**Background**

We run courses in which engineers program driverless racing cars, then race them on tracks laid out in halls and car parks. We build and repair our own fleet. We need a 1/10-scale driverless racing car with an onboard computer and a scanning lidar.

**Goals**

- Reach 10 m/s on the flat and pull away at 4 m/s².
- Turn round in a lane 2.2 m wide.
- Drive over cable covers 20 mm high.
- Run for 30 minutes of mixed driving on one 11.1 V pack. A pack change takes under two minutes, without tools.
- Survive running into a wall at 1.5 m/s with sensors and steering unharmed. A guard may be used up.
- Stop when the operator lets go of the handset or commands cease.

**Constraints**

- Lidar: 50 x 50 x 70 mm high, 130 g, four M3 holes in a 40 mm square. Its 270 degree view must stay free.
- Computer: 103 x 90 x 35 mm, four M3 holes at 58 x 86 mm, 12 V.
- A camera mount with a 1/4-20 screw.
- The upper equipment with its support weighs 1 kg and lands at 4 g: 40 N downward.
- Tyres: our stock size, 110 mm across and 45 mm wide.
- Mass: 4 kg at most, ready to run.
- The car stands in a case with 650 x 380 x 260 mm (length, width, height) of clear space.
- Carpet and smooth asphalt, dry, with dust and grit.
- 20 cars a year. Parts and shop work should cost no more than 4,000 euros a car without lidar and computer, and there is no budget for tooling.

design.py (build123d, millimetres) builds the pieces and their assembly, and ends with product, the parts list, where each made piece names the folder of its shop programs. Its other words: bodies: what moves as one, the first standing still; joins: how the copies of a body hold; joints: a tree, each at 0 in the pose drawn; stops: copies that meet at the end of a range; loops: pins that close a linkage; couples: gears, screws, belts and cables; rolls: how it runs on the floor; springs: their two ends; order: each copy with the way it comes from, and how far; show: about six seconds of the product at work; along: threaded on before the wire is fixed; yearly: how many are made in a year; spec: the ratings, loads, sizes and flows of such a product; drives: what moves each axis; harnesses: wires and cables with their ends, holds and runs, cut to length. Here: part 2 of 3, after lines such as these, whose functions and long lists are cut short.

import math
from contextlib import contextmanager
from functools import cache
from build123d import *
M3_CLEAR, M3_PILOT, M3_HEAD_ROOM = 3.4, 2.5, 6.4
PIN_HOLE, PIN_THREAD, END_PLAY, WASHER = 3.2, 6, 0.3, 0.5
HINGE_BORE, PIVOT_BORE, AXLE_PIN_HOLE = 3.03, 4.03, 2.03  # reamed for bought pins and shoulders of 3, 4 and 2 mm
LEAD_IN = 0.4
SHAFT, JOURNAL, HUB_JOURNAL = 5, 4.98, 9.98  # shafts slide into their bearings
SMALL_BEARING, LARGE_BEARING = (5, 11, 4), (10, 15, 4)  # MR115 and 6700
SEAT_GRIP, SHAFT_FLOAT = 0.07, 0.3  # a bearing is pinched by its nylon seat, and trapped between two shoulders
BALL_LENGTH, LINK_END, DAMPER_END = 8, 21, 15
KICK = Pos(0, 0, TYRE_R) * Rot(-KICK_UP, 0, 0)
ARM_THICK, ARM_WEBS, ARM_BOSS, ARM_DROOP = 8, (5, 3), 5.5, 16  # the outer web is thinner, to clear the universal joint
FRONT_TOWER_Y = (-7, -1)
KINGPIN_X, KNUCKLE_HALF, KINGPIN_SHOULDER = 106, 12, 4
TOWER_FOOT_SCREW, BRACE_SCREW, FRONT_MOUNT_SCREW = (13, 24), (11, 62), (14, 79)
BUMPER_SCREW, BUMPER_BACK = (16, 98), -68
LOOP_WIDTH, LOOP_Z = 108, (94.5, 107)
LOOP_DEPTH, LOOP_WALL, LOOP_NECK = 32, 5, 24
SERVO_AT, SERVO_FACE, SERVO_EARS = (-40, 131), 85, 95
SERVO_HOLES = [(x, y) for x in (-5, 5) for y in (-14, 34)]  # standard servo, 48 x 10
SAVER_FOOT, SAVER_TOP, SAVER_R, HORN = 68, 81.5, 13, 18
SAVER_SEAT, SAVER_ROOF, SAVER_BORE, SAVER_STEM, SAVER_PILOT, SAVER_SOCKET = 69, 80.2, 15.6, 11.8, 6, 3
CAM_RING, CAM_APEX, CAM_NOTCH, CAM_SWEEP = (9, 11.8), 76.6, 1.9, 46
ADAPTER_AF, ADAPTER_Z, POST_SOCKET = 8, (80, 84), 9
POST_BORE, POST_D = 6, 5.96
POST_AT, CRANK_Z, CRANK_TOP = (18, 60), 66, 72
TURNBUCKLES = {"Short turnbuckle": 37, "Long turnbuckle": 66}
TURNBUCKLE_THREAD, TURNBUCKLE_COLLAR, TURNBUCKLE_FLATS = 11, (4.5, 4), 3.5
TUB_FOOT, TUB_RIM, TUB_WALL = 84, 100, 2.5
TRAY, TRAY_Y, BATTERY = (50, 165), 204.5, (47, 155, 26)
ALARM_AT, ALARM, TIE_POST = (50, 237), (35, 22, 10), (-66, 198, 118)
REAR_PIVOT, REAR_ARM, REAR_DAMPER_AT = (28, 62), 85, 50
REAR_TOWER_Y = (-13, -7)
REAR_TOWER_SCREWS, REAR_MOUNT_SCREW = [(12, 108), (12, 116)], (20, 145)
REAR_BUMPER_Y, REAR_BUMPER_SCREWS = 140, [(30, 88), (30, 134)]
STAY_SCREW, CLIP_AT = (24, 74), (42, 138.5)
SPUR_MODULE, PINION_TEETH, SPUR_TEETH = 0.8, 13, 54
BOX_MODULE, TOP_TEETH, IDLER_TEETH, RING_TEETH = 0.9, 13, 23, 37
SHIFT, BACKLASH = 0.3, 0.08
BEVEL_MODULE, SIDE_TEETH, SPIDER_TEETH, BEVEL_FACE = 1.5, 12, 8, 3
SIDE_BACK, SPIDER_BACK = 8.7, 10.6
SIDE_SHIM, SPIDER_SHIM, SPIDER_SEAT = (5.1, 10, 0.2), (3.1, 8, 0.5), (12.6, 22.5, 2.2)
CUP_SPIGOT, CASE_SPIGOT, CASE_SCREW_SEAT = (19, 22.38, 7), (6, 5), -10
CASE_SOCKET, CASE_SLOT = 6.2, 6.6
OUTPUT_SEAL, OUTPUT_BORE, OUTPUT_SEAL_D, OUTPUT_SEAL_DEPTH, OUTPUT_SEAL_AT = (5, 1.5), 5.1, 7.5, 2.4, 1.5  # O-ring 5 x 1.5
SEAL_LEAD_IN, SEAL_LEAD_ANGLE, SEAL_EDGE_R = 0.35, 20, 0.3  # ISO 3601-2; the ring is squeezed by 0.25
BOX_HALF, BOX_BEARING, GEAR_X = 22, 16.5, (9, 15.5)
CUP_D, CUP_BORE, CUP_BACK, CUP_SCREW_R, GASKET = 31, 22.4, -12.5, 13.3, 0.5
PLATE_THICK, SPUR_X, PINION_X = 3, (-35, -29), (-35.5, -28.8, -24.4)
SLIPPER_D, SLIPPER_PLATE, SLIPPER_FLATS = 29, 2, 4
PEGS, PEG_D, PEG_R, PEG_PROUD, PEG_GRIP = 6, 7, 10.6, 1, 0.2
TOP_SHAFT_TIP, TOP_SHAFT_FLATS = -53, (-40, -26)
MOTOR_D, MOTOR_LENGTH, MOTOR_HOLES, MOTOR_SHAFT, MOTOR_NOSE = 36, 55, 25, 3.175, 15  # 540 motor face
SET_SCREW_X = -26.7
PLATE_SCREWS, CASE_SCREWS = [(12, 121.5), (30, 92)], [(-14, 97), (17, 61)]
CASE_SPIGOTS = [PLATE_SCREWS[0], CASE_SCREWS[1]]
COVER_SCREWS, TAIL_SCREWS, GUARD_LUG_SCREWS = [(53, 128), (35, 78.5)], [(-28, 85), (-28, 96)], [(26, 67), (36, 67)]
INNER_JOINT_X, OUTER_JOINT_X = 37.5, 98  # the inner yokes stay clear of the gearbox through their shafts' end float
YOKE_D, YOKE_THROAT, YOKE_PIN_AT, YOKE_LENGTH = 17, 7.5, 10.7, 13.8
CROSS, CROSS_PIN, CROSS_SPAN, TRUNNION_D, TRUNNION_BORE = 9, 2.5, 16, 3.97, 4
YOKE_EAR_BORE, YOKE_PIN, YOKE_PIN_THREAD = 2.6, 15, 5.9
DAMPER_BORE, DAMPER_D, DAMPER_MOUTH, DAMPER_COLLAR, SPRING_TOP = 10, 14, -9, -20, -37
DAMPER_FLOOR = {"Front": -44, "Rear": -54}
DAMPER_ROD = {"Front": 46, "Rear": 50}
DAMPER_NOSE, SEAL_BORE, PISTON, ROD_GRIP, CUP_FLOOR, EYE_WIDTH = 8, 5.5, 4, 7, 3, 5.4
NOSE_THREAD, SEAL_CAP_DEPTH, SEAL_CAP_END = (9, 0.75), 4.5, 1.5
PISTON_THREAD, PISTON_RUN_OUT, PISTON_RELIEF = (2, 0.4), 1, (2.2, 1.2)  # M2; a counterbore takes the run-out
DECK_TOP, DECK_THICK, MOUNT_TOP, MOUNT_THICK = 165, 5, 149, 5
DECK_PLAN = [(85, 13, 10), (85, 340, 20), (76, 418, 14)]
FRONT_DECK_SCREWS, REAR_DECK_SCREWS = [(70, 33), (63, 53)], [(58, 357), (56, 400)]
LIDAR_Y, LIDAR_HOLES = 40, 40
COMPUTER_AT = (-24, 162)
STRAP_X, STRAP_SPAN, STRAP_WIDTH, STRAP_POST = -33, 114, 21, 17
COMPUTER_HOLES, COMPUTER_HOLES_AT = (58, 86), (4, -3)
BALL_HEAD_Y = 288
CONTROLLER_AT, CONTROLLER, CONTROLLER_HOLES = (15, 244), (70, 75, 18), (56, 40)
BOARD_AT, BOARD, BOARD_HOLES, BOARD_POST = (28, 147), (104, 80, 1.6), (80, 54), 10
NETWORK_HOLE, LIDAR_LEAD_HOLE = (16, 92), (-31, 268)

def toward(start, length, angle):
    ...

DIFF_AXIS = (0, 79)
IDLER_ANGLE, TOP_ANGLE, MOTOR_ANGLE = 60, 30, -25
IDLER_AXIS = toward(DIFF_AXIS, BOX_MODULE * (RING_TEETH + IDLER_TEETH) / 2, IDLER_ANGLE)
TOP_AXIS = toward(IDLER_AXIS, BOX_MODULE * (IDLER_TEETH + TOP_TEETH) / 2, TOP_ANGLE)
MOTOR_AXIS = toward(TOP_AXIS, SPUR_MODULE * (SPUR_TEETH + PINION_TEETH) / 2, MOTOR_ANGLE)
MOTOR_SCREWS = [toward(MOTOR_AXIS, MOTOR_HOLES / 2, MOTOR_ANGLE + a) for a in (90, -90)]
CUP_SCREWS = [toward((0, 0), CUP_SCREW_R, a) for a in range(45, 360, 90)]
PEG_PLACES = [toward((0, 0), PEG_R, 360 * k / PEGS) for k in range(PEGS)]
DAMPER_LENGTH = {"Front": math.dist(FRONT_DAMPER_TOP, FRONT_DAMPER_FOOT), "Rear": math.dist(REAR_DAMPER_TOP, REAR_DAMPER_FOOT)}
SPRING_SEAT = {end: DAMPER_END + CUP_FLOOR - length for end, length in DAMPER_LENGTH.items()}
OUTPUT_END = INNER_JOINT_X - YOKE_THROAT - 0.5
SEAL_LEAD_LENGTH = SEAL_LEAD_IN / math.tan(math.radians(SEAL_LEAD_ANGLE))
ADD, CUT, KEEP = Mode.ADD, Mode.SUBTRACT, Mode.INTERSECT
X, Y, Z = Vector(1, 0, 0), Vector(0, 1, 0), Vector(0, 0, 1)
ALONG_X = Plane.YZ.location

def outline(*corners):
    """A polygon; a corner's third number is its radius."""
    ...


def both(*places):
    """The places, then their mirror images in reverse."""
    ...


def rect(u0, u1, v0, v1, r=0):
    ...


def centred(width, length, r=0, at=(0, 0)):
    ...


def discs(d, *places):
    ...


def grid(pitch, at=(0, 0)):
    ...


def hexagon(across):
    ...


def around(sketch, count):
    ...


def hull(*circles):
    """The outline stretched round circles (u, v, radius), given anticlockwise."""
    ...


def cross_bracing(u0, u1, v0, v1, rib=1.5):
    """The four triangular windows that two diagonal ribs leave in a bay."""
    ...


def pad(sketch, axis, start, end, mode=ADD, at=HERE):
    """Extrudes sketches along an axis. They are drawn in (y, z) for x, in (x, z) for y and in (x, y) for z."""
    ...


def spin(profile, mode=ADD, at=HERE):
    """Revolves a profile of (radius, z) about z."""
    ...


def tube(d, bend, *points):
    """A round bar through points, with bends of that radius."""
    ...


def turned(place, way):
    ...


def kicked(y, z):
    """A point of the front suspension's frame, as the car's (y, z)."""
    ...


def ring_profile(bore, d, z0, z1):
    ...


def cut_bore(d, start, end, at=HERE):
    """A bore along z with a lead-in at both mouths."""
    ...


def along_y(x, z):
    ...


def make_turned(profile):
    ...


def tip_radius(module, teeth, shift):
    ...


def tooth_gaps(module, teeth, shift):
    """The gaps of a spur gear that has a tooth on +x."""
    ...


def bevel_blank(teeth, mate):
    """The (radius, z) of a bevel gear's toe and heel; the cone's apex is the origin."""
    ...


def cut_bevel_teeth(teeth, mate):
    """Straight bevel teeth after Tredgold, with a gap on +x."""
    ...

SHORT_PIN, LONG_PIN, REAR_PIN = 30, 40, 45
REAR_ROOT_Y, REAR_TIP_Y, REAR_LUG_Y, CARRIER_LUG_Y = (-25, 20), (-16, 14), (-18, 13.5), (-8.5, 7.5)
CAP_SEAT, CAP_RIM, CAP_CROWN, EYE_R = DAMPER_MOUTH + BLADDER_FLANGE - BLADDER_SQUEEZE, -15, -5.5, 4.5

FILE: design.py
def make_bumper_brace():
    """An oval spring of 38 N/mm on a cross-braced strut. It folds at about 400 N, and its 22 mm stop the car from 2 m/s."""
    face, back = FRONT_TOWER_Y[0], BUMPER_BACK + LOOP_DEPTH
    r, (low, high) = LOOP_DEPTH / 2, LOOP_Z
    end = (LOOP_WIDTH / 2 - r, BUMPER_BACK + r)
    with BuildPart() as brace:
        pad(outline((back - 1, low), (back + 4, low), (back + 20, 100), kicked(face, 47), kicked(face, 68), kicked(face - 3, 68), kicked(face - 3, 54), (back - 1, high)), "x", -21, 21)
        pad(outline(*both((LOOP_NECK / 2, back - 1), (LOOP_NECK / 2, back + 2), (21, back + 10), (21, 40))), "z", low, 130, KEEP)
        pad(cross_bracing(-18, 18, -21, 11, 2), "z", 90, 112, CUT)
        pad(hull(*both((*end, r))), "z", low, high)
        pad(hull(*both((*end, r - LOOP_WALL))), "z", low, high, CUT)
        pad(discs(8, *both(BUMPER_SCREW)), "y", BUMPER_BACK, BUMPER_BACK + 7)
        pad(discs(M3_PILOT, *both(BUMPER_SCREW)), "y", BUMPER_BACK, BUMPER_BACK + 7, CUT)
        pad(discs(M3_CLEAR, *both(BRACE_SCREW)), "y", face - 4, face + 1, CUT, KICK)
    return brace.part


def make_rear_bumper():
    """A frame of bars in the plane y = 0."""
    (x, low), (_, high) = REAR_BUMPER_SCREWS
    with BuildPart() as bumper:
        tube(8, 0, *both((87, 0, high)))
        tube(6, 8, *both((82, 0, high), (76, 0, 160)))
        tube(7, 22, *both((73, 0, high), (69, 0, 110), (44, 0, low)))
        for side in (1, -1):
            tube(5, 0, (side * x, 0, low), (side * 6, 0, high))
        pad(discs(10, *both(*REAR_BUMPER_SCREWS)), "y", -4.5, 4.5)
        pad(discs(M3_CLEAR, *both(*REAR_BUMPER_SCREWS)), "y", -4.5, 4.5, CUT)
    return bumper.part


def make_rear_bumper_mount():
    """Two trusses that also guard the motor, each with a stay to the body mount."""
    (x, low), (_, high) = REAR_BUMPER_SCREWS
    back, under = REAR_BUMPER_Y - 4.5, MOUNT_TOP - MOUNT_THICK
    stay = outline((STAY_SCREW[1], under - 7), (back - 5, high - 3), (back - 5, high + 4), (STAY_SCREW[1], under))
    with BuildPart() as mount:
        for side in (1, -1):
            pad(outline((21, 62, 3), (80, 64, 20), (back, low - 4), (back, high + 4), (back - 9, high + 4), (76, 74, 12), (21, 72, 3)), "x", side * BOX_HALF, side * (BOX_HALF + 4))
            pad(outline((86, 74, 1.5), (back - 8, low + 1, 3), (back - 8, high - 8, 1.5)), "x", side * BOX_HALF, side * (BOX_HALF + 4), CUT)
            pad(stay, "x", side * BOX_HALF, side * (BOX_HALF + 4))
        pad(discs(8, *both(STAY_SCREW)), "z", under - 9, under)
        pad(discs(M3_PILOT, *both(STAY_SCREW)), "z", under - 9, under, CUT)
        pad(discs(6, (52, 68), (76, 69.5)), "x", -BOX_HALF, BOX_HALF)
        for z in (low, high):
            pad(hull(*both((x, z, 4.5))), "y", back - 10, back)
            pad(centred(2 * BOX_HALF, 10, at=(0, z)), "y", back - 6, back, CUT)
        pad(discs(M3_PILOT, *both(*REAR_BUMPER_SCREWS)), "y", back - 10, back, CUT)
        pad(discs(M3_CLEAR, *GUARD_LUG_SCREWS), "x", -30, 30, CUT)
    return mount.part


# ---------------------------------------------------------------- steering

def make_bellcrank(side, arms):
    tips = [(side * x, y) for x, y in arms]
    with BuildPart() as crank:
        for tip in tips:
            pad(hull((0, 0, 5), (*tip, 3.8)), "z", CRANK_Z, CRANK_TOP)
        pad(discs(11), "z", CRANK_Z, CRANK_HUB)
        pad(discs(M3_PILOT, *tips), "z", CRANK_Z, CRANK_TOP, CUT)
        cut_bore(POST_BORE, CRANK_Z, CRANK_HUB)
    return crank.part


POST_FOOT, POST_TOP, CRANK_HUB = CRANK_Z - 1.5, TUB_FOOT + POST_SOCKET, TUB_FOOT - 0.2
BELLCRANK_POST = [(1.6, POST_FOOT), (4.5, POST_FOOT), (4.5, CRANK_Z - 0.2), (POST_D / 2, CRANK_Z - 0.2), (POST_D / 2, POST_TOP - 0.3), (2.7, POST_TOP), (1.6, POST_TOP)]


def make_bellcrank_post():
    return make_turned(BELLCRANK_POST)


DRAG_LINK_Z = (0.2, KINGPIN_SHOULDER - 0.2)


def make_drag_link():
    with BuildPart() as link:
        pad(hull(*both((POST_AT[0], 0, 4.2))), "z", *DRAG_LINK_Z)
        pad(discs(PIVOT_BORE, *both((POST_AT[0], 0))), "z", 0, KINGPIN_SHOULDER, CUT)
    return link.part


def servo_spline(d):
    """The 25-tooth servo spline."""
    return outline(*(toward((0, 0), d / 2 - 0.3 * (k % 2), 7.2 * k) for k in range(50)))


def cam_vee(top, tip=()):
    """A right-angled V that stands on the cam's apex."""
    return outline((0, CAM_APEX, *tip), *both((top - CAM_APEX, top)))


def make_saver_hub():
    """Its two teeth centre the cup without play. At 0.55 to 0.8 N m they push it down against the spring, and ride up its greased ramps."""
    flange, stem = SAVER_TOP + END_PLAY, SAVER_STEM / 2
    with BuildPart() as hub:
        pad(cam_vee(flange, [1.5]), "x", -SAVER_R, SAVER_R)
        spin(ring_profile(2 * CAM_RING[0] + 0.5, 2 * CAM_RING[1] - 0.5, CAM_APEX, flange), KEEP)
        spin([(1.6, SAVER_SEAT), (stem - LEAD_IN, SAVER_SEAT), (stem, SAVER_SEAT + LEAD_IN), (stem, flange), (SAVER_R, flange), (SAVER_R, TUB_FOOT - 0.5),
              (9.7, TUB_FOOT - 0.5), (9.2, SERVO_FACE - 0.5), (1.6, SERVO_FACE - 0.5)])
        pad(hexagon(ADAPTER_AF + 0.1), "z", ADAPTER_Z[0], SERVO_FACE, CUT)
        pad(discs(SAVER_PILOT), "z", SAVER_SEAT, SAVER_SEAT + SAVER_SOCKET, CUT)
    return hub.part


def make_saver_cup():
    """The horn. Inside its skirt lie two V-notches, each between two ramps of 25 degrees"""
    edge, start = CAM_APEX + CAM_NOTCH, math.degrees(math.asin(2 * CAM_NOTCH / sum(CAM_RING)))
    with BuildPart() as cam:
        pad(cam_vee(SAVER_TOP + 1), "x", -SAVER_R, SAVER_R)
        for notch in (0, 180):
            for way in (1, -1):
                loft([Rot(0, 0, notch + way * (start + t * (CAM_SWEEP - start))) * Plane.XZ.location * rect(8, SAVER_R, edge + t * (SAVER_TOP - edge), SAVER_TOP + 2)
                      for t in (-0.1, 0.2, 0.5, 0.8, 1.1)])
        spin(ring_profile(2 * CAM_RING[0], 2 * CAM_RING[1], CAM_APEX - 1, SAVER_TOP + 0.5), KEEP)
    with BuildPart() as cup:
        pad(hull((6, 0, 5.5), (HORN, 0, 3.8)), "z", SAVER_FOOT, CRANK_TOP)
        spin([(0, SAVER_FOOT), (SAVER_R, SAVER_FOOT, 1), (SAVER_R, SAVER_TOP), (0, SAVER_TOP)])
        pad(discs(6), "z", CRANK_Z, SAVER_FOOT, at=Pos(HORN, 0))
        add(cam.part, mode=CUT)
        pad(discs(SAVER_BORE), "z", SAVER_FOOT, SAVER_ROOF, CUT)
        pad(discs(SAVER_STEM + 0.3) + discs(M3_PILOT, (HORN, 0)), "z", CRANK_Z, SAVER_TOP, CUT)
    return cup.part


SAVER_DISC = [(1.6, SAVER_FOOT), (SAVER_BORE / 2 - 0.03, SAVER_FOOT), (SAVER_BORE / 2 - 0.03, SAVER_SEAT - 0.2), (SAVER_BORE / 2 - 0.23, SAVER_SEAT),
              (SAVER_PILOT / 2 - 0.03, SAVER_SEAT), (SAVER_PILOT / 2 - 0.03, SAVER_SEAT + 2), (SAVER_PILOT / 2 - 0.5, SAVER_SEAT + 2.5), (1.6, SAVER_SEAT + 2.5)]


def make_saver_disc():
    """It seats the spring and guides the cup."""
    return make_turned(SAVER_DISC)


# ---------------------------------------------------------------- transmission

def make_gearbox_half(side):
    face, seat = side * BOX_HALF, side * BOX_BEARING
    with BuildPart() as half:
        pad([*discs(42, DIFF_AXIS), hull((*IDLER_AXIS, 14.2), (*TOP_AXIS, 10)), *discs(9.5, *PLATE_SCREWS, *CASE_SCREWS),
             outline((-36, 80), (REAR_LUG_Y[0] - 2, 60, 3), (16, 60), (41, 62, 4), (41, 72, 4), (26, 75, 4), (33, 92), (28, 112), (14, 123), (REAR_TOWER_Y[1], 121),
                     (REAR_TOWER_Y[1], 102.5), (-36, 102.5))], "x", 0, face)
        pad(hull((side * 18, REAR_PIVOT[1] + 3, 4.8), (side * REAR_PIVOT[0], REAR_PIVOT[1], 4.2)), "y", *REAR_LUG_Y)
        cut_bore(HINGE_BORE, *REAR_LUG_Y, along_y(side * REAR_PIVOT[0], REAR_PIVOT[1]))
        pad(discs(MOTOR_D + 0.5, MOTOR_AXIS), "x", 0, face, CUT)
        pad(discs(37, DIFF_AXIS) + discs(23.2, IDLER_AXIS) + discs(14.9, TOP_AXIS), "x", 0, seat, CUT)
        for axis, sizes in GEARBOX_BEARINGS:
            r = (sizes[1] - SEAT_GRIP) / 2
            spin([(0, seat), (r + LEAD_IN, seat), (r, seat + side * LEAD_IN), (r, side * SEAT_FLOOR), (0, side * SEAT_FLOOR)], CUT, Pos(0, *axis) * ALONG_X)
        pad(discs(9, IDLER_AXIS, TOP_AXIS), "x", seat, seat + side * 4.5, CUT)
        pad(discs(13, DIFF_AXIS), "x", seat, face, CUT)
        pad(discs(M3_PILOT, *TAIL_SCREWS, *GUARD_LUG_SCREWS), "x", face - side * 9.5, face, CUT)
        pad([rect(-33, -22, 83, 99, 2), rect(23, 38, 64.5, 70, 2)], "x", 0, side * 10, CUT)
        pad(discs(M3_PILOT, *((side * x, z) for x, z in REAR_TOWER_SCREWS)), "y", REAR_TOWER_Y[1], REAR_TOWER_Y[1] + 7.5, CUT)
        # Two spigots of the left half enter the right before the shafts meet their bearings
        r, length = CASE_SPIGOT[0] / 2, CASE_SPIGOT[1]
        if side > 0:
            for place in CASE_SPIGOTS:
                spin([(0, -length), (r - LEAD_IN, -length), (r, LEAD_IN - length), (r, 0), (0, 0)], at=Pos(0, *place) * ALONG_X)
        else:
            # The upper socket is round and locates; the lower is slotted toward it and only keeps the halves from turning
            upper, lower = CASE_SPIGOTS
            line = math.degrees(math.atan2(upper[1] - lower[1], upper[0] - lower[0]))
            slot = hull(*((*toward(lower, s * (CASE_SLOT - CASE_SOCKET) / 2, line), CASE_SOCKET / 2) for s in (1, -1)))
            pad([*discs(CASE_SOCKET, upper), slot], "x", -length - END_PLAY, 0, CUT)
            chamfer(half.edges(Select.LAST).group_by(Axis.X)[-1], LEAD_IN)
        pad(discs(M3_CLEAR, *PLATE_SCREWS, *CASE_SCREWS), "x", -BOX_HALF, 0, CUT)
        if side > 0:
            pad(discs(M3_PILOT, *PLATE_SCREWS, *CASE_SCREWS), "x", 0, 12, CUT)
        else:
            pad(discs(9, TOP_AXIS), "x", face, 0, CUT)
            pad(discs(M3_HEAD_ROOM, *CASE_SCREWS), "x", face, CASE_SCREW_SEAT, CUT)
    return half.part


def cover_outline(inset=0):
    return hull((*TOP_AXIS, 25.5 - inset), (*MOTOR_AXIS, 19 - inset))


def make_motor_plate():
    """Its slots set the mesh of the pinion."""
    def slot(at, d):
        return hull((*toward(at, -1, MOTOR_ANGLE), d / 2), (*toward(at, 1, MOTOR_ANGLE), d / 2))

    with BuildPart() as plate:
        pad([cover_outline(), *(hull((*p, 4.5), (*TOP_AXIS, 12)) for p in COVER_SCREWS)], "z", 0, PLATE_THICK)
        pad([slot(MOTOR_AXIS, 13.2), *(slot(p, M3_CLEAR) for p in MOTOR_SCREWS)], "z", 0, PLATE_THICK, CUT)
        pad(discs(9, TOP_AXIS) + discs(M3_CLEAR, *PLATE_SCREWS) + discs(3, *COVER_SCREWS), "z", 0, PLATE_THICK, CUT)
    return plate.part


def make_gear_cover():
    face = -BOX_HALF - PLATE_THICK
    with BuildPart() as cover:
        pad(cover_outline(), "x", -44, face)
        fillet(cover.faces().sort_by(Axis.X)[0].edges(), 2)
        pad([hull((*p, 4.5), (*TOP_AXIS, 12)) for p in COVER_SCREWS], "x", face - 3, face)
        pad(discs(15, TOP_AXIS), "x", TOP_SHAFT_TIP - 3, -44)
        pad(cover_outline(1.6), "x", -42.4, face, CUT)
        pad(discs(11.8, TOP_AXIS), "x", TOP_SHAFT_TIP - 1.4, face, CUT)
        pad(discs(M3_CLEAR, *COVER_SCREWS), "x", face - 3, face, CUT)
    return cover.part


JOURNAL_END = BOX_BEARING + SMALL_BEARING[2]
SEAT_FLOOR = JOURNAL_END + SHAFT_FLOAT / 2
GEARBOX_BEARINGS = [(DIFF_AXIS, LARGE_BEARING), (IDLER_AXIS, SMALL_BEARING), (TOP_AXIS, SMALL_BEARING)]


def geared_end(teeth, shift):
    """A gear blank on its shaft, the shoulder beside it and the left journal."""
    tip = tip_radius(BOX_MODULE, teeth, shift)
    return [(3.3, GEAR_X[0] - 0.6), (3.9, GEAR_X[0]), (tip, GEAR_X[0]), (tip, GEAR_X[1]), (3.9, GEAR_X[1]), (3.3, GEAR_X[1] + 0.6),
            (3.3, BOX_BEARING), (JOURNAL / 2, BOX_BEARING), (JOURNAL / 2, JOURNAL_END - 0.3), (2.2, JOURNAL_END), (0, JOURNAL_END)]


def output_seal_seat(side):
    """An output shaft's O-ring seat, from its floor to its mouth, which is wider than the free ring and has rounded edges."""
    r, mouth, floor = OUTPUT_SEAL_D / 2, side * GEAR_X[0], side * (GEAR_X[0] + OUTPUT_SEAL_DEPTH)
    return [(OUTPUT_BORE / 2, floor), (r, floor), (r, mouth + side * SEAL_LEAD_LENGTH, SEAL_EDGE_R), (r + SEAL_LEAD_IN, mouth, SEAL_EDGE_R)]


TOP_SHAFT = [(0, TOP_SHAFT_TIP), (1.5, TOP_SHAFT_TIP), (2, TOP_SHAFT_TIP + 0.5), (2, TOP_SHAFT_FLATS[0] - 0.5), (JOURNAL / 2, TOP_SHAFT_FLATS[0]),
             (JOURNAL / 2, -BOX_BEARING), (3.3, -BOX_BEARING), *geared_end(TOP_TEETH, SHIFT)]
IDLER = [(0, -JOURNAL_END), (2.2, -JOURNAL_END), (JOURNAL / 2, 0.3 - JOURNAL_END), (JOURNAL / 2, -BOX_BEARING), (3.3, -BOX_BEARING), *geared_end(IDLER_TEETH, -SHIFT)]
RING_TIP, PINION_TIP = tip_radius(BOX_MODULE, RING_TEETH, SHIFT), tip_radius(SPUR_MODULE, PINION_TEETH, SHIFT)
# The ring gear's spigot centres it in the cup's bore
RING_GEAR = [*output_seal_seat(1), (CUP_SPIGOT[0] / 2, GEAR_X[0]), (CUP_SPIGOT[0] / 2, CUP_SPIGOT[2]), (CUP_SPIGOT[1] / 2 - 0.3, CUP_SPIGOT[2]),
             (CUP_SPIGOT[1] / 2, CUP_SPIGOT[2] + 0.3), (CUP_SPIGOT[1] / 2, GEAR_X[0]),
             (RING_TIP, GEAR_X[0]), (RING_TIP, GEAR_X[1]), (5.7, GEAR_X[1]), (5.7, BOX_BEARING), (HUB_JOURNAL / 2, BOX_BEARING),
             (HUB_JOURNAL / 2, JOURNAL_END - 0.3), (4.7, JOURNAL_END), (OUTPUT_BORE / 2, JOURNAL_END)]
PINION = [(1.6, PINION_X[0]), (PINION_TIP, PINION_X[0]), (PINION_TIP, PINION_X[1]), (4.3, PINION_X[1]), (4.3, PINION_X[2]), (1.6, PINION_X[2])]
SPUR_TIP, SPUR_SEAT_R, SPUR_SEAT = tip_radius(SPUR_MODULE, SPUR_TEETH, -SHIFT), (SMALL_BEARING[1] - SEAT_GRIP) / 2, SPUR_X[0] + 1
SPUR = [(4.5, SPUR_X[0]), (SPUR_TIP, SPUR_X[0]), (SPUR_TIP, SPUR_X[1]), (SPUR_SEAT_R + LEAD_IN, SPUR_X[1]), (SPUR_SEAT_R, SPUR_X[1] - LEAD_IN),
        (SPUR_SEAT_R, SPUR_SEAT), (4.5, SPUR_SEAT)]
SIDE_CONE, SPIDER_CONE = bevel_blank(SIDE_TEETH, SPIDER_TEETH), bevel_blank(SPIDER_TEETH, SIDE_TEETH)
# The output shaft's tapered end opens the seated O-ring
OUTPUT_GEAR = [(0, SIDE_CONE[0][1]), *SIDE_CONE, (6, SIDE_BACK), (SHAFT / 2, SIDE_BACK), (SHAFT / 2, OUTPUT_END - SEAL_LEAD_LENGTH),
               (SHAFT / 2 - SEAL_LEAD_IN, OUTPUT_END), (0, OUTPUT_END)]
SPIDER_GEAR = [(1.55, SPIDER_CONE[0][1]), *SPIDER_CONE[:2], (3.6, SPIDER_BACK), (1.55, SPIDER_BACK)]
# Module, teeth, shift and the span of the teeth
TEETH = {
    "Top shaft": (BOX_MODULE, TOP_TEETH, SHIFT, GEAR_X),
    "Idler gear": (BOX_MODULE, IDLER_TEETH, -SHIFT, GEAR_X),
    "Ring gear": (BOX_MODULE, RING_TEETH, SHIFT, GEAR_X),
    "Spur gear": (SPUR_MODULE, SPUR_TEETH, -SHIFT, SPUR_X),
    "Pinion": (SPUR_MODULE, PINION_TEETH, SHIFT, PINION_X[:2]),
}


def cut_teeth(name):
    *gear, span = TEETH[name]
    pad(tooth_gaps(*gear), "z", *span, CUT)


def make_top_shaft():
    with BuildPart() as shaft:
        spin(TOP_SHAFT)
        cut_teeth("Top shaft")
        pad([rect(s * SLIPPER_FLATS / 2, s * 3, -3, 3) for s in (1, -1)], "z", TOP_SHAFT_FLATS[0] - 0.45, TOP_SHAFT_FLATS[1], CUT)
    return shaft.part


def make_idler_gear():
    with BuildPart() as gear:
        spin(IDLER)
        cut_teeth("Idler gear")
    return gear.part


def make_ring_gear():
    with BuildPart() as gear:
        spin(RING_GEAR)
        cut_teeth("Ring gear")
        pad(discs(2, *CUP_SCREWS), "z", *GEAR_X, CUT)
    return gear.part


def make_spur_gear():
    with BuildPart() as gear:
        spin(SPUR)
        cut_teeth("Spur gear")
        pad(discs(PEG_D, *PEG_PLACES), "z", *SPUR_X, CUT)
    return gear.part


def make_pinion():
    with BuildPart() as gear:
        spin(PINION)
        cut_teeth("Pinion")
        pad(discs(3, (0, SET_SCREW_X)), "x", 0, 5, CUT)
    return gear.part


def make_output_gear():
    with BuildPart() as gear:
        spin(OUTPUT_GEAR)
        cut_bevel_teeth(SIDE_TEETH, SPIDER_TEETH)
        pad(discs(2, (0, INNER_JOINT_X - YOKE_PIN_AT)), "x", -3, 3, CUT)
    return gear.part


def make_spider_gear():
    with BuildPart() as gear:
        spin(SPIDER_GEAR)
        cut_bevel_teeth(SPIDER_TEETH, SIDE_TEETH)
    return gear.part


CUP_BOTTOM, CUP_MOUTH, SPIDER_SEAT_FLOOR = -GEAR_X[0], GEAR_X[0] - GASKET, -SPIDER_SHIM[1] / 2 - 0.2
DIFFERENTIAL_CUP = [(OUTPUT_BORE / 2, -JOURNAL_END), (4.7, -JOURNAL_END), (HUB_JOURNAL / 2, 0.3 - JOURNAL_END), (HUB_JOURNAL / 2, -BOX_BEARING),
                    (5.7, -BOX_BEARING), (5.7, -15.5), (8, CUP_BACK), (CUP_D / 2, CUP_BACK), (CUP_D / 2, CUP_MOUTH), (CUP_BORE / 2, CUP_MOUTH),
                    (CUP_BORE / 2, CUP_BOTTOM), *reversed(output_seal_seat(-1))]


def make_differential_cup():
    with BuildPart() as cup:
        spin(DIFFERENTIAL_CUP)
        pad(centred(*SPIDER_SEAT), "z", SPIDER_SEAT_FLOOR, CUP_MOUTH, CUT)  # flats for the spiders' shims
        pad(discs(3.1), "y", -CUP_D, CUP_D, CUT)
        pad(discs(2.2, *CUP_SCREWS), "z", CUP_BACK, CUP_MOUTH, CUT)
    return cup.part


def make_differential_gasket():
    with BuildPart() as gasket:
        spin(ring_profile(CUP_BORE, CUP_D, 0, GASKET))
        pad(discs(2.2, *CUP_SCREWS), "z", 0, GASKET, CUT)
    return gasket.part


def make_slipper_plate():
    with BuildPart() as plate:
        pad(discs(SLIPPER_D), "z", 0, SLIPPER_PLATE)
        pad((discs(SHAFT + 0.15)[0] & centred(SLIPPER_FLATS + 0.15, 6)).face(), "z", 0, SLIPPER_PLATE, CUT)
    return plate.part


def make_slipper_peg():
    """It is pressed through the spur, turns with it, and rubs on both steel plates."""
    with BuildPart() as peg:
        pad(discs(PEG_D + PEG_GRIP), "z", 0, SPUR_X[1] - SPUR_X[0] + 2 * PEG_PROUD)
    return peg.part


def add_fork(length, bore):
    """Two ears on x, about the joint's centre, and their hub toward +z."""
    r, ear, gap = YOKE_D / 2, 3.8, CROSS / 2 + 0.15
    pad([hull((0, 0, ear), (0, 4, 4.3)), outline(*both((4.2, 3), (4.8, YOKE_THROAT, 1.5), (r, YOKE_THROAT), (r, length)))], "x", -r, r)
    spin([(0, -ear), (r - 1.5, -ear), (r, -1), (r, length - 1.2), (r - 1.2, length), (0, length)], KEEP)
    pad(outline(*both((gap, -ear), (gap, YOKE_THROAT, 1.5))), "y", -r, r, CUT)
    pad(discs(bore), "x", -r, r, CUT)


def half_shaft_spline(play):
    return [*discs(6.6 + play), *around(centred(8.6 + play, 1.8 + play), 6)[:3]]


def make_yoke():
    with BuildPart() as yoke:
        add_fork(YOKE_LENGTH, YOKE_EAR_BORE)
        cut_bore(SHAFT + 0.2, YOKE_THROAT, YOKE_LENGTH)
        pad(discs(2.2, (0, YOKE_PIN_AT)), "x", -YOKE_D, 0, CUT)
        pad(discs(M3_PILOT, (0, YOKE_PIN_AT)), "x", 0, YOKE_D, CUT)
    return yoke.part


FORK_LENGTH, SLEEVE_BORE, SPLINE_SPAN = 12, (17, 42), (20, 45)


def make_half_shaft_sleeve():
    mouth = SLEEVE_BORE[1]
    with BuildPart() as sleeve:
        add_fork(FORK_LENGTH, PIVOT_BORE)
        spin([(0, FORK_LENGTH), (7.5, FORK_LENGTH), (5.9, FORK_LENGTH + 2), (5.9, mouth), (0, mouth)])
        pad(half_shaft_spline(0.4), "z", *SLEEVE_BORE, CUT)
        spin([(0, mouth - 1.5), (3.3, mouth - 1.5), (4.8, mouth), (0, mouth)], CUT)
    return sleeve.part


def make_half_shaft_spline():
    root, tip = SPLINE_SPAN
    with BuildPart() as shaft:
        add_fork(FORK_LENGTH, PIVOT_BORE)
        spin([(0, FORK_LENGTH), (6.5, FORK_LENGTH), (5, FORK_LENGTH + 1.5), (5, root), (0, root)])
        pad(half_shaft_spline(0), "z", root, tip)
        spin([(3, tip), (5, tip - 2), (5, tip)], CUT)
    return shaft.part


JOINT_CROSS = [(CROSS_PIN / 2, -CROSS / 2), (CROSS / 2 - 1, -CROSS / 2), (CROSS / 2, 1 - CROSS / 2), (CROSS / 2, CROSS / 2 - 1), (CROSS / 2 - 1, CROSS / 2), (CROSS_PIN / 2, CROSS / 2)]
TRUNNION = [(0, -CROSS_SPAN / 2), (TRUNNION_D / 2 - LEAD_IN, -CROSS_SPAN / 2), (TRUNNION_D / 2, LEAD_IN - CROSS_SPAN / 2),
            (TRUNNION_D / 2, CROSS_SPAN / 2), (0, CROSS_SPAN / 2)]


def make_joint_cross():
    with BuildPart() as cross:
        spin(JOINT_CROSS)
        pad(discs(TRUNNION_BORE), "x", -CROSS, CROSS, CUT)
    return cross.part


def make_trunnion():
    """It runs right through the cross, and the grooved pin through both locks it."""
    with BuildPart() as pin:
        spin(TRUNNION)
        pad(discs(CROSS_PIN), "x", -CROSS, CROSS, CUT)
    return pin.part


# ---------------------------------------------------------------- deck

STRAP_POSTS = [(STRAP_X, COMPUTER_AT[1] + s * STRAP_SPAN / 2) for s in (-1, 1)]
LIDAR_SCREWS = grid((LIDAR_HOLES, LIDAR_HOLES), (0, LIDAR_Y))
UNDERSLUNG_SCREWS = grid(CONTROLLER_HOLES, CONTROLLER_AT) + grid(BOARD_HOLES, BOARD_AT)
COMPUTER_BOSSES = grid(COMPUTER_HOLES, COMPUTER_HOLES_AT)
COMPUTER_SCREWS = [(COMPUTER_AT[0] + x, COMPUTER_AT[1] + y) for x, y in COMPUTER_BOSSES]


def make_deck():
    with BuildPart() as deck:
        pad(outline(*both(*DECK_PLAN)), "z", 0, DECK_THICK)
        pad(discs(M3_CLEAR, *both(*FRONT_DECK_SCREWS, *REAR_DECK_SCREWS), *STRAP_POSTS, *LIDAR_SCREWS, *UNDERSLUNG_SCREWS, *COMPUTER_SCREWS), "z", 0, DECK_THICK, CUT)
        pad([*discs(6.6, (0, BALL_HEAD_Y)), centred(20, 22, 5, NETWORK_HOLE), centred(14, 26, 5, LIDAR_LEAD_HOLE)], "z", 0, DECK_THICK, CUT)
    return deck.part


def make_computer_strap():
    with BuildPart() as strap:
        pad(centred(STRAP_WIDTH, STRAP_SPAN + 12, 1), "z", 0, DECK_THICK)
        pad(discs(3, (0, -STRAP_SPAN / 2), (0, STRAP_SPAN / 2)), "z", 0, DECK_THICK, CUT)
    return strap.part


def make_power_board():
    with BuildPart() as board:
        pad(centred(*BOARD[:2]), "z", 0, BOARD[2])
        pad(discs(3.2, *grid(BOARD_HOLES)), "z", 0, BOARD[2], CUT)
    return board.part


# ---------------------------------------------------------------- bought parts

def make_button_screw(length, shoulder=0, d=3):
    """ISO 7380 head; a shoulder under it is 4 mm across."""
    k = d / 3
    neck = [(d / 2, -shoulder), (2, -shoulder), (2, 0)] if shoulder else [(d / 2, 0)]
    with BuildPart() as screw:
        spin([(0, -length), (d / 2 - 0.35, -length), (d / 2, 0.35 - length), *neck, (2.85 * k, 0), (2.85 * k, 0.7 * k, k), (1.3 * k, 1.65 * k), (0, 1.65 * k)])
        pad(hexagon(2 * k), "z", 0.5 * k, 2 * k, CUT)
    return screw.part


def make_cap_screw(d, length):
    head = {2: 3.8, 3: 5.5}[d]
    with BuildPart() as screw:
        spin([(0, -length), (d / 2 - 0.25, -length), (d / 2, 0.25 - length), (d / 2, 0), (head / 2, 0), (head / 2, d, 0.3), (0, d)])
        pad(hexagon(d - 0.5), "z", 0.45 * d, d, CUT)
    return screw.part

def make_pan_screw(length):
    with BuildPart() as screw:
        spin([(0, -length), (1.15, -length), (1.5, 0.35 - length), (1.5, 0), (2.8, 0), (2.8, 2.4, 1.35), (0, 2.4)])
        pad([centred(3, 0.7), centred(0.7, 3)], "z", 0.9, 2.4, CUT)
    return screw.part


def make_locknut(d):
    across = {3: 5.5, 4: 7}[d]
    with BuildPart() as nut:
        pad(hexagon(across), "z", 0, 0.8 * d)
        spin([(0, 0.8 * d), (0.47 * across, 0.8 * d), (0.47 * across, d + 1, 0.6), (0, d + 1)])
        pad(discs(d), "z", 0, d + 1, CUT)
    return nut.part


def make_set_screw():
    with BuildPart() as screw:
        spin([(0, -3), (1.15, -3), (1.5, -2.65), (1.5, 0), (0, 0)])
        pad(hexagon(1.5), "z", -1.2, 0, CUT)
    return screw.part


def make_yoke_pin():
    """A headless M3 screw that ends in a pin of 2 mm."""
    with BuildPart() as pin:
        spin([(0, -YOKE_PIN), (0.7, -YOKE_PIN), (0.98, 0.3 - YOKE_PIN), (0.98, -YOKE_PIN_THREAD), (1.5, -YOKE_PIN_THREAD), (1.5, 0), (0, 0)])
        pad(hexagon(1.5), "z", -1.5, 0, CUT)
    return pin.part


def make_washer(bore, d, thick):
    return make_turned(ring_profile(bore, d, 0, thick))


def make_dowel(d, length, grooved=()):
    """Over its grooved span a pin stands 0.04 proud, and bites into its hole."""
    swell = [(d / 2, grooved[0]), (d / 2 + 0.04, grooved[0] + 0.5), (d / 2 + 0.04, grooved[1] - 0.5), (d / 2, grooved[1])] if grooved else []
    return make_turned([(0, 0), (0.4 * d, 0), (d / 2, d / 10), *swell, (d / 2, length - d / 10), (0.4 * d, length), (0, length)])


def make_o_ring(bore, cord):
    with BuildPart() as ring:
        Torus((bore + cord) / 2, cord / 2)
    return ring.part


def make_bearing_ring(sizes, outer):
    bore, d, width = sizes
    race, seat = (bore + 0.32 * (d - bore)) / 2 + 0.02 * outer, (d if outer else bore) / 2
    balls = [(race, width / 2 - 0.8), (race + 0.8, width / 2 - 0.4), (race + 0.8, width / 2 + 0.4), (race, width / 2 + 0.8)]
    return make_turned([(seat, 0), (race, 0), *balls, (race, width), (seat, width)])


def make_standoff(length, stud=0):
    with BuildPart() as post:
        pad(hexagon(5), "z", 0, length)
        pad(discs(3), "z", 0, 7 if stud else length, CUT)
        if stud:
            pad(discs(3), "z", length, length + stud)
    return post.part


def make_rod_end(length):
    with BuildPart() as end:
        pad(hull((0, 0, 4.7), (7, 0, 2.4)), "z", -1.5, 1.5)
        spin([(0, 5), (1.4, 5), (3, 8), (3, length - 0.4), (2.6, length), (0, length)], at=ALONG_X)
        pad(discs(3), "x", 7, length, CUT)
        Sphere(3.43, mode=CUT)
    return end.part


def make_hollow_ball():
    with BuildPart() as ball:
        Sphere(3.4)
        spin([(0, -BALL_LENGTH / 2), (2.5, -BALL_LENGTH / 2), (2.05, -2.8), (2.05, 2.8), (2.5, BALL_LENGTH / 2), (0, BALL_LENGTH / 2)])
        pad(discs(3.05), "z", -BALL_LENGTH, BALL_LENGTH, CUT)
    return ball.part


def make_motor():
    with BuildPart() as can:
        spin([(1.65, -2), (6.5, -2), (6.5, 0), (MOTOR_D / 2, 0, 0.8), (MOTOR_D / 2, MOTOR_LENGTH, 2), (0, MOTOR_LENGTH), (0, 50), (1.65, 50), (1.65, 45), (7.8, 45), (7.8, 5), (1.65, 5)])
        for z in range(10, 42, 4):
            spin(ring_profile(MOTOR_D - 2, MOTOR_D + 1, z, z + 2), CUT)
        pad(discs(3, (0, MOTOR_HOLES / 2), (0, -MOTOR_HOLES / 2)), "z", 0, 6, CUT)
    return can.part


MOTOR_FLAT = 1.2


def make_motor_rotor():
    with BuildPart() as shaft:
        pad(discs(MOTOR_SHAFT), "z", -BOX_HALF - MOTOR_NOSE, 49.9 - BOX_HALF)
        pad(discs(15), "z", 5.2 - BOX_HALF, 44.8 - BOX_HALF)
        pad(rect(MOTOR_FLAT, 2, -2, 2), "z", -BOX_HALF - MOTOR_NOSE, -BOX_HALF - 3, CUT)
    return shaft.part


def make_servo_case():
    with BuildPart() as case:
        pad(rect(-10, 10, -10, 30, 1.5), "z", SERVO_FACE, 118)
        pad(rect(-9.5, 9.5, -17.5, 37.5, 1.5), "z", SERVO_EARS, SERVO_EARS + 2.5)
        pad(discs(4, *SERVO_HOLES), "z", SERVO_EARS, SERVO_EARS + 2.5, CUT)
        pad(discs(6.1), "z", SERVO_FACE, SERVO_FACE + 6, CUT)
    return case.part


def make_servo_lid():
    with BuildPart() as lid:
        pad(rect(-10, 10, -10, 30, 1.5), "z", 118, 122.5)
        chamfer(lid.faces().sort_by(Axis.Z)[-1].edges(), 0.8)
        pad(discs(3.2, *grid((14, 34), (0, 10))), "z", 121, 123, CUT)
    return lid.part


def make_servo_output():
    with BuildPart() as shaft:
        pad(servo_spline(5.95), "z", SERVO_FACE - 5, SERVO_FACE - 0.5)
        pad(discs(6), "z", SERVO_FACE - 0.5, SERVO_FACE + 5.9)
        pad(discs(3), "z", SERVO_FACE - 5, SERVO_FACE + 1, CUT)
    return shaft.part


def make_spline_adapter():
    with BuildPart() as adapter:
        pad(hexagon(ADAPTER_AF), "z", *ADAPTER_Z)
        pad(servo_spline(6), "z", *ADAPTER_Z, CUT)
    return adapter.part


def make_battery():
    with BuildPart() as pack:
        pad(centred(*BATTERY[:2]), "z", 0, BATTERY[2])
        fillet(pack.edges(), 2.5)
    return pack.part


def make_cell_alarm():
    with BuildPart() as alarm:
        pad(centred(*ALARM[:2], 2), "z", 0, ALARM[2])
        pad(discs(2.5, (11, -5.5), (11, 5.5)), "z", ALARM[2] - 2, ALARM[2], CUT)
    return alarm.part


def make_motor_controller():
    with BuildPart() as case:
        pad(centred(*CONTROLLER[:2], 5), "z", -CONTROLLER[2], 0)
        pad([centred(3, 60, at=(x, 0)) for x in range(-24, 25, 6)], "z", -CONTROLLER[2], 2 - CONTROLLER[2], CUT)
        pad(discs(3, *grid(CONTROLLER_HOLES)), "z", -6, 0, CUT)
    return case.part


def make_lidar_base():
    with BuildPart() as base:
        pad(centred(50, 50, 3), "z", 0, 35)
        chamfer(base.faces().sort_by(Axis.Z)[-1].edges(), 1.5)
        pad([rect(-16, 16, 19, 28, 2), rect(-6, 6, 5, 12, 1.5)], "y", -25, -24.5, CUT)
        pad(discs(1.6, (9, 17)), "y", -25, -24, CUT)
        pad(rect(-15, 15, 9, 26, 1), "x", -25, -24.7, CUT)
        pad(discs(4, *grid((40, 40))), "z", 33.5, 35, CUT)
        pad(discs(3, *grid((LIDAR_HOLES, LIDAR_HOLES))), "z", 0, 6, CUT)
        pad(discs(10.1), "z", 22, 35, CUT)
    return base.part


def make_lidar_window():
    return make_turned([(19.8, 35), (21.4, 35), (20.1, 65), (18.5, 65)])


def make_lidar_cap():
    return make_turned([(0, 65), (20.3, 65), (20.2, 70, 1), (0, 70)])


def make_lidar_drum():
    with BuildPart() as drum:
        spin([(0, 22.1), (5, 22.1), (5, 36), (16, 36), (16, 46), (10, 46), (10, 64), (0, 64)])
        pad(outline((-11, 46), (9, 66), (-11, 66)), "x", -11, 11, CUT)
    return drum.part


CARRIER_TOP, PORT_FACE = 8.5, -43
NETWORK_PORT, USB_PORTS, DISPLAY_PORT, POWER_PORT = -31, (-13, 4), 23, 42


def make_computer_base():
    with BuildPart() as base:
        pad(centred(90, 103, 5), "z", 0, CARRIER_TOP - 1.6)
        pad(centred(72, 88, 3, (-3, -3)), "z", 0, CARRIER_TOP, CUT)
        pad(discs(7, *COMPUTER_BOSSES), "z", 0, CARRIER_TOP - 1.6)
        pad(discs(3, *COMPUTER_BOSSES), "z", 0, 6, CUT)
    return base.part


def make_computer_board():
    with BuildPart() as board:
        pad(rect(PORT_FACE + 1, PORT_FACE + 80, -50, 50, 3), "z", CARRIER_TOP - 1.6, CARRIER_TOP)
        pad(rect(-12, -3, -37, 43), "z", CARRIER_TOP, 15.5)
        pad(rect(-3, 42, -30, 42), "z", 13, 16)  # the module
        pad(rect(-20, 31, -48, -43), "z", CARRIER_TOP, 11)  # the 40-pin header
        pad([centred(0.7, 0.7, at=(2.54 * k - 18.6, y)) for k in range(20) for y in (-46.8, -44.2)], "z", 11, 16.5)
        pad(rect(PORT_FACE, PORT_FACE + 14, POWER_PORT - 4.5, POWER_PORT + 4.5), "z", CARRIER_TOP, CARRIER_TOP + 11)
        pad(discs(5.7, (POWER_PORT, CARRIER_TOP + 6.5)), "x", PORT_FACE, PORT_FACE + 10, CUT)  # 5.5 x 2.5 barrel socket
    return board.part


def make_port(width, depth, height, mouths):
    """A metal socket shell; mouths are (width, height, middle)."""
    with BuildPart() as shell:
        pad(rect(-width / 2, width / 2, 0, height, 0.5), "x", 0, depth)
        pad([centred(w, h, at=(0, z)) for w, h, z in mouths], "x", 0, 0.7 * depth, CUT)
    return shell.part


def make_computer_cooler():
    fan = (23, 9)
    with BuildPart() as cooler:
        pad(centred(40, 62, 1, fan), "z", 16, 35.5)
        for y in (-22, 34):
            pad([rect(x, x + 2.2, y, y + 6) for x in range(6, 41, 4)], "z", 19, 34.3, CUT)
        pad(discs(36, fan), "z", 28, 36, CUT)
        pad(discs(20, fan), "z", 28, 35.2)
        pad(around(outline((8, -1), (16.5, 3), (15.5, 6.5), (8, 2)), 9), "z", 30, 34, at=Pos(*fan))
    return cooler.part


def make_ball_head():
    with BuildPart() as head:
        spin([(0, 0), (13, 0), (13, 5), (11.5, 6), (11.5, 29, 3), (4, 31), (4, 35), (9, 35), (9, 37.5), (12.5, 37.5, 1), (12.5, 43, 1), (0, 43)])
        pad(around(centred(1.6, 1.6, at=(11.6, 0)), 14), "z", 10, 28, CUT)
        pad(discs(12, (0, 22)), "x", -35, -8)
        pad(rect(-45, -34, 12, 32, 3), "y", -4, 4)
        for span in ((0, 9), (38, 43)):
            pad(discs(6.35), "z", *span, CUT)  # 1/4-20
    return head.part


def make_ball_head_stud():
    return make_turned([(0, 38), (6.35 / 2, 38), (6.35 / 2, 48), (2.6, 48.5), (0, 48.5)])


# ---------------------------------------------------------------- the list of pieces

BLACK, STEEL, DARK_STEEL = "#1b1c1e plastic", "steel", "blackened steel"
SHAFT_STEEL, ALUMINIUM, ACETAL, STAINLESS = "alloy steel 42CrMo4", "aluminium 6061-T6", "acetal (POM)", "stainless steel 303"
pieces = {}


def made(material, finish, *names, **more):
    for name in names:
        pieces[name] = {"folder": name.lower().replace(" ", "_").replace("-", "_"), "material": material, "finish": finish, **more}


def bought(name, what, finish, material=None, grams=None, threads=None):
    entry = {"bought": what, "finish": finish, "material": material, "grams": grams, "threads": threads}
    pieces[name] = {key: value for key, value in entry.items() if value}


def thread(male, d, pitch, z0, z1, at=(0, 0)):
    return {"male": male, "d": d, "pitch": pitch, "from": [*at, z0], "to": [*at, z1]}


made("PA12", "#5c6062 plastic", "Tub")
made("PA12", "#3c3e40 plastic", "Side guard")
made("PA12", "#d8d8d4 plastic", "Saver cup", "Saver hub")
made("PA12", "#c4c6c8 paint", "Bead ring")
made("PA12", BLACK, "Wheel", "Wheel hex", "Front arm", "Rear arm", "Left caster block", "Right caster block", "Steering block", "Left hub carrier",
     "Right hub carrier", "Preload spacer", "Spring cup", "Battery retainer", "Front bulkhead", "Front tower", "Rear tower", "Front body mount",
     "Rear body mount", "Front riser", "Rear riser", "Front bumper", "Bumper brace", "Rear bumper", "Rear bumper mount", "Left bellcrank",
     "Right bellcrank", "Drag link", "Left gearbox half", "Right gearbox half", "Gear cover", "Yoke", "Half-shaft sleeve",
     "Half-shaft spline")
made("foam", "dark grey foam", "Tyre foam", "Battery pad", "Retainer pad")
made("card", "card", "Differential gasket")
made("cork", "cork", "Slipper peg")
made("acrylic", "#222326 plastic", "Deck", "Computer strap")
made("FR4", "green", "Power board")
made(ALUMINIUM, "aluminium", "Tie bar", "Motor plate", "Bellcrank post", "Differential cup", "Saver disc")
for end, floor in DAMPER_FLOOR.items():
    made(ACETAL, BLACK, f"{end} damper body",
         threads=[thread(True, DAMPER_D, 1, DAMPER_MOUTH, CAP_RIM), thread(True, *NOSE_THREAD, floor - DAMPER_NOSE, floor - DAMPER_NOSE + SEAL_CAP_DEPTH)])
made(ACETAL, BLACK, "Seal cap", threads=[thread(False, *NOSE_THREAD, SEAL_CAP_DEPTH, 0)])
made(ACETAL, BLACK, "Damper cap", threads=[thread(False, DAMPER_D, 1, CAP_RIM, CAP_SEAT)])
made(ALUMINIUM, "aluminium", "Damper piston", threads=[thread(False, *PISTON_THREAD, PISTON_RELIEF[1], PISTON)])
made(ACETAL, BLACK, "Rod guide", "Spur gear")
made(SHAFT_STEEL, STEEL, "Front stub axle", "Rear stub axle", "Top shaft", "Idler gear", "Ring gear", "Pinion", "Output gear", "Spider gear", "Joint cross", "Trunnion")
made("stainless steel 304", "stainless steel", "Slipper plate")
made("spring steel", "white paint", "Front spring", "Rear spring")
made("spring steel", STEEL, "Slipper spring", "Saver spring")
for end, length in DAMPER_ROD.items():
    made(STAINLESS, "stainless steel", f"{end} damper rod", threads=[thread(True, 3, 0.5, 0, ROD_GRIP), thread(True, *PISTON_THREAD, length, length - PISTON + PISTON_RUN_OUT)])
for name, length in TURNBUCKLES.items():
    made(STAINLESS, "stainless steel", name,
         threads=[{**thread(True, 3, 0.5, s * length / 2, s * (length / 2 - TURNBUCKLE_THREAD)), "left": s < 0} for s in (1, -1)])

# Screws in nylon form their own thread, which locks them; threads in metal are set with threadlocker
for length in (10, 12, 14, 16, 20, 35):
    bought(f"Screw M3x{length}", f"thread-forming button-head socket screw M3x{length}", DARK_STEEL, STEEL, threads=[thread(True, 3, -0.5, 0, -length)])
for length in (12, SHORT_PIN, LONG_PIN, REAR_PIN):
    bought(f"Screw pin 3x{length}", f"button-head socket screw pin 3x{length}, thread-forming M3 tip", "zinc steel", STEEL,
           threads=[thread(True, 3, -0.5, PIN_THREAD - length, -length)])
bought("Shoulder screw", "button-head socket shoulder screw 4x4, thread-forming M3", DARK_STEEL, STEEL, threads=[thread(True, 3, -0.5, -KINGPIN_SHOULDER, -10)])
bought("Yoke pin", f"headless socket screw pin 2x{YOKE_PIN}, thread-forming M3", DARK_STEEL, STEEL, threads=[thread(True, 3, -0.5, 0, -YOKE_PIN_THREAD)])
bought("Tripod screw", "button-head socket screw 1/4-20 x 1/2", "zinc steel", STEEL, threads=[thread(True, 6.35, 1.27, 0, -12.7)])
for length in (5, 6, 8, 10, 16):
    bought(f"Machine screw M3x{length}", f"ISO7380 M3x{length}", DARK_STEEL)
bought("Deck screw", "ISO7045 M3x25", "zinc steel")
bought("Differential screw", "ISO4762 M2x25", DARK_STEEL)
bought("Set screw", "ISO4026 M3x3", DARK_STEEL)
bought("Locknut M3", "ISO10511 M3", DARK_STEEL)
bought("Locknut M4", "ISO10511 M4", "zinc steel")
bought("Washer", "ISO7089 M3", "zinc steel")
bought("Axle shim", "shim washer 5x7x0.3", STEEL, STEEL)  # the axle slides in its bearings, with 0.2 of float between its collar and the hexagon
bought("Side gear shim", "hardened shim washer 5x10x0.2", STEEL, STEEL)
bought("Spider shim", "hardened shim washer 3x8x0.5", STEEL, STEEL)
bought("Tyre", "1/10 short-course tyre 110 x 45, block tread", "black rubber", "rubber NR")
bought("Bladder", "diaphragm for a 10 mm model damper", "black rubber", "rubber NBR")
bought("Spline adapter", "hexagon hub 8 mm for a 25-tooth spline", "aluminium", "aluminium")
DOWELS = {"Hex pin": (2, 10), "Cross pin": (CROSS_PIN, CROSS_SPAN, (4, 12)), "Spider pin": (3, 30)}
for name, (d, length, *grooved) in DOWELS.items():
    bought(name, f"grooved pin {d}x{length}" if grooved else f"ISO2338 {d}x{length}", STEEL, STEEL)
bought("Rod seal", "ORING 3x1.5", "black rubber")
bought("Output seal", "ORING 5x1.5", "black rubber")
for size, what in (("Small", "ball bearing MR115-2RS 5x11x4"), ("Large", "ball bearing 6700-2RS 10x15x4")):
    bought(f"{size} bearing outer ring", what, STEEL, STEEL, 1)
    bought(f"{size} bearing inner ring", what, STEEL, STEEL, 0.5)
for kind, hand, length in (("Link", "right", LINK_END), ("Left-hand", "left", LINK_END), ("Damper", "right", DAMPER_END)):
    what = f"ball joint rod end M3 x {length}, self-locking {hand}-hand thread, with hollow ball"
    bought(f"{kind} rod end", what, BLACK, "PA6", 0.6, [{"male": False, "d": 3, "pitch": 0.5, "left": hand == "left", "from": [length, 0, 0], "to": [7, 0, 0]}])
    bought(f"{kind} ball", what, DARK_STEEL, STEEL, 0.9)
bought("Strap standoff", "hexagon standoff M3x17, male-female", "nickel", "brass", 2.6, [thread(False, 3, 0.5, 0, 7), thread(True, 3, 0.5, STRAP_POST, STRAP_POST + 5.5)])
bought("Board standoff", "hexagon standoff M3x10, female", "nickel", "brass", 1.2, [thread(False, 3, 0.5, 0, BOARD_POST)])

MOTOR = "brushless motor 3655, 3500 rpm/V, 11.1 V, 50 A"
SERVO = "waterproof digital servo 5 V, 0.9 N m, 2.5 A at stall"
LIDAR = "scanning lidar Hokuyo UST-10LX 12 V 4 W with its brushless mirror motor"
COMPUTER = "computer Jetson developer kit 12 V 15 W with fan"
BALL_HEAD = "mini camera ball head 1/4-20"
bought("Motor", MOTOR, "#23262c paint", "aluminium", 204, [thread(False, 3, 0.5, 0, 6, (0, s * MOTOR_HOLES / 2)) for s in (1, -1)])
bought("Motor rotor", MOTOR, STEEL, STEEL, 56)
bought("Servo case", SERVO, "#0a2cc8 plastic", "PC", 40)
bought("Servo lid", SERVO, BLACK, "PC", 3)
bought("Servo output", SERVO, "brass", "brass", 2, [thread(False, 3, 0.5, SERVO_FACE - 5, SERVO_FACE + 1)])
bought("Battery", "lithium polymer battery pack 3S 11.1 V 5000 mAh 30C with balance lead", "#2a2b2e plastic", "ABS", 380)
bought("Cell alarm", "low-voltage alarm buzzer for a 3S balance lead", BLACK, "ABS", 9)
bought("Motor controller", "motor controller VESC 6, 60 V 80 A, with inertial sensor, servo pulse output and kill input", "#202124 paint", "aluminium", 200,
       [thread(False, 3, 0.5, 0, -6, p) for p in grid(CONTROLLER_HOLES)])
bought("Lidar base", LIDAR, "#26282c paint", "aluminium", 90, [thread(False, 3, 0.5, 0, 6, p) for p in grid((LIDAR_HOLES, LIDAR_HOLES))])
bought("Lidar window", LIDAR, "#0c0d0e plastic", "PC", 10)
bought("Lidar cap", LIDAR, "#ff7d14 plastic", "PC", 8)
bought("Lidar drum", LIDAR, BLACK, "PC", 22)
bought("Computer base", COMPUTER, BLACK, "ABS", 25, [thread(False, 3, 0.5, 0, 6, p) for p in COMPUTER_BOSSES])
bought("Computer board", COMPUTER, "#17201c plastic", "FR4", 75)
bought("Computer cooler", COMPUTER, "#1c2022 paint", "aluminium", 62)
for name, grams in (("Network socket", 5), ("USB socket", 4), ("Display socket", 5), ("Service socket", 0.4)):
    bought(name, COMPUTER, "#d9d6cb paint", STEEL, grams)
bought("Ball head", BALL_HEAD, "#1b1c1e paint", "aluminium", 52, [thread(False, 6.35, 1.27, 0, 9), thread(False, 6.35, 1.27, 43, 38)])
bought("Ball head stud", BALL_HEAD, STEEL, STEEL, 2.5, [thread(True, 6.35, 1.27, 48, 38)])

# ---------------------------------------------------------------- places, joints and the order of assembly

CHASSIS = "chassis"
SIDES = {1: "left", -1: "right"}
places, bodies, benches = {}, {CHASSIS: []}, [[]]
joins, joints, loops, stops, couples, springs = [], [], [], [], [], []


def frame(origin, z, x=None):
    return Plane(origin, x_dir=x, z_dir=z).location


def spot(place, *point):
    return (place * Pos(*point)).position


def copy_of(piece, place, body=CHASSIS):
    places.setdefault(piece, []).append(place)
    name = f"{piece}-{len(places[piece])}"
    bodies.setdefault(body, []).append(name)
    return name


def step(names, way=None, travel=60, **more):
    benches[-1].append({"put": names, **({"from": way, "travel": travel} if way is not None else {}), **more})


def put(piece, place, body=CHASSIS, way=None, travel=60, **more):
    name = copy_of(piece, place, body)
    step([name], way, travel, **more)
    return name


@contextmanager
def group(name, way=None, travel=120, **more):
    """What is put inside is built on the bench, then fitted as one."""
    benches.append([])
    yield
    steps = benches.pop()
    benches[0].append({"group": name, "steps": steps})
    step([f"@{name}"], way, travel, **more)


def screw(piece, at, out, body=CHASSIS):
    """A screw with its head at a point; a number stands for a thread-forming M3 of that length."""
    return put(piece if isinstance(piece, str) else f"Screw M3x{piece}", frame(at, out), body, Vector(out), 45)


def screw_on_washer(piece, at, out, body=CHASSIS):
    put("Washer", frame(at, out), body, out, 10)
    screw(piece, Vector(at) + out * WASHER, out, body)


def dowel(piece, middle, way, body):
    return put(piece, frame(middle - way * DOWELS[piece][1] / 2, way), body, way, 35)


def bearing(size, place, housing, fixed, turning, way):
    """Presses a bearing into its housing by the outer ring."""
    rings = [copy_of(f"{size} bearing outer ring", place, fixed), copy_of(f"{size} bearing inner ring", place, turning)]
    step(rings, way, 30)
    joins.append([rings[0], housing, "press"])


def joint(name, on, at, axis, kind="hinge", **more):
    """A joint that moves the body of its own name."""
    joints.append({"name": name, "type": kind, "on": on, "moves": name, "at": at, "axis": axis, **more})


def fit_link(body, turnbuckle, ends, way):
    """A turnbuckle with two rod ends; an end is (centre, the way its screw's head faces, the body it is screwed to)."""
    along = (ends[1][0] - ends[0][0]).normalized()
    with group(body, way, 70):
        put(turnbuckle, frame((ends[0][0] + ends[1][0]) / 2, along), body)
        for (centre, out, owner), inward, kind in zip(ends, (along, -along), ("Left-hand", "Link")):
            square = out - inward * out.dot(inward)
            step([copy_of(f"{kind} rod end", frame(centre, square, inward), body), copy_of(f"{kind} ball", frame(centre, out), owner)], -inward, 15)
    for centre, out, owner in ends:
        screw(14, centre + out * BALL_LENGTH / 2, out, owner)


def damper_stroke(end):
    """How far the rod can go out and in, from where it is drawn."""
    piston = DAMPER_END - ROD_GRIP + DAMPER_ROD[end] - PISTON - DAMPER_LENGTH[end]
    return DAMPER_FLOOR[end] - piston, DAMPER_FLOOR[end] - DAMPER_NOSE - SEAL_CAP_END - SPRING_SEAT[end]


def arm_range(end, pivot, top, lever):
    """The arm's angles at the two ends of the damper's stroke."""
    span = math.dist(pivot, top)

    def opening(length):
        return math.degrees(math.acos((span ** 2 + lever ** 2 - length ** 2) / (2 * span * lever)))

    return [round(opening(DAMPER_LENGTH[end]) - opening(DAMPER_LENGTH[end] - stroke), 2) for stroke in damper_stroke(end)]


def fit_arm(end, s, base, pivot, top, lever):
    arm = f"{SIDES[s]} {end.lower()} arm"
    place = base * Pos(s * pivot[0], 0, pivot[1]) * Rot(0, 90 - s * (90 - ARM_DROOP), 0)
    put(f"{end} arm", place, arm, turned(place, X))
    joint(arm, CHASSIS, place.position, turned(base, -s * Y), range=arm_range(end, pivot, top, lever), lifted=True)
    return arm
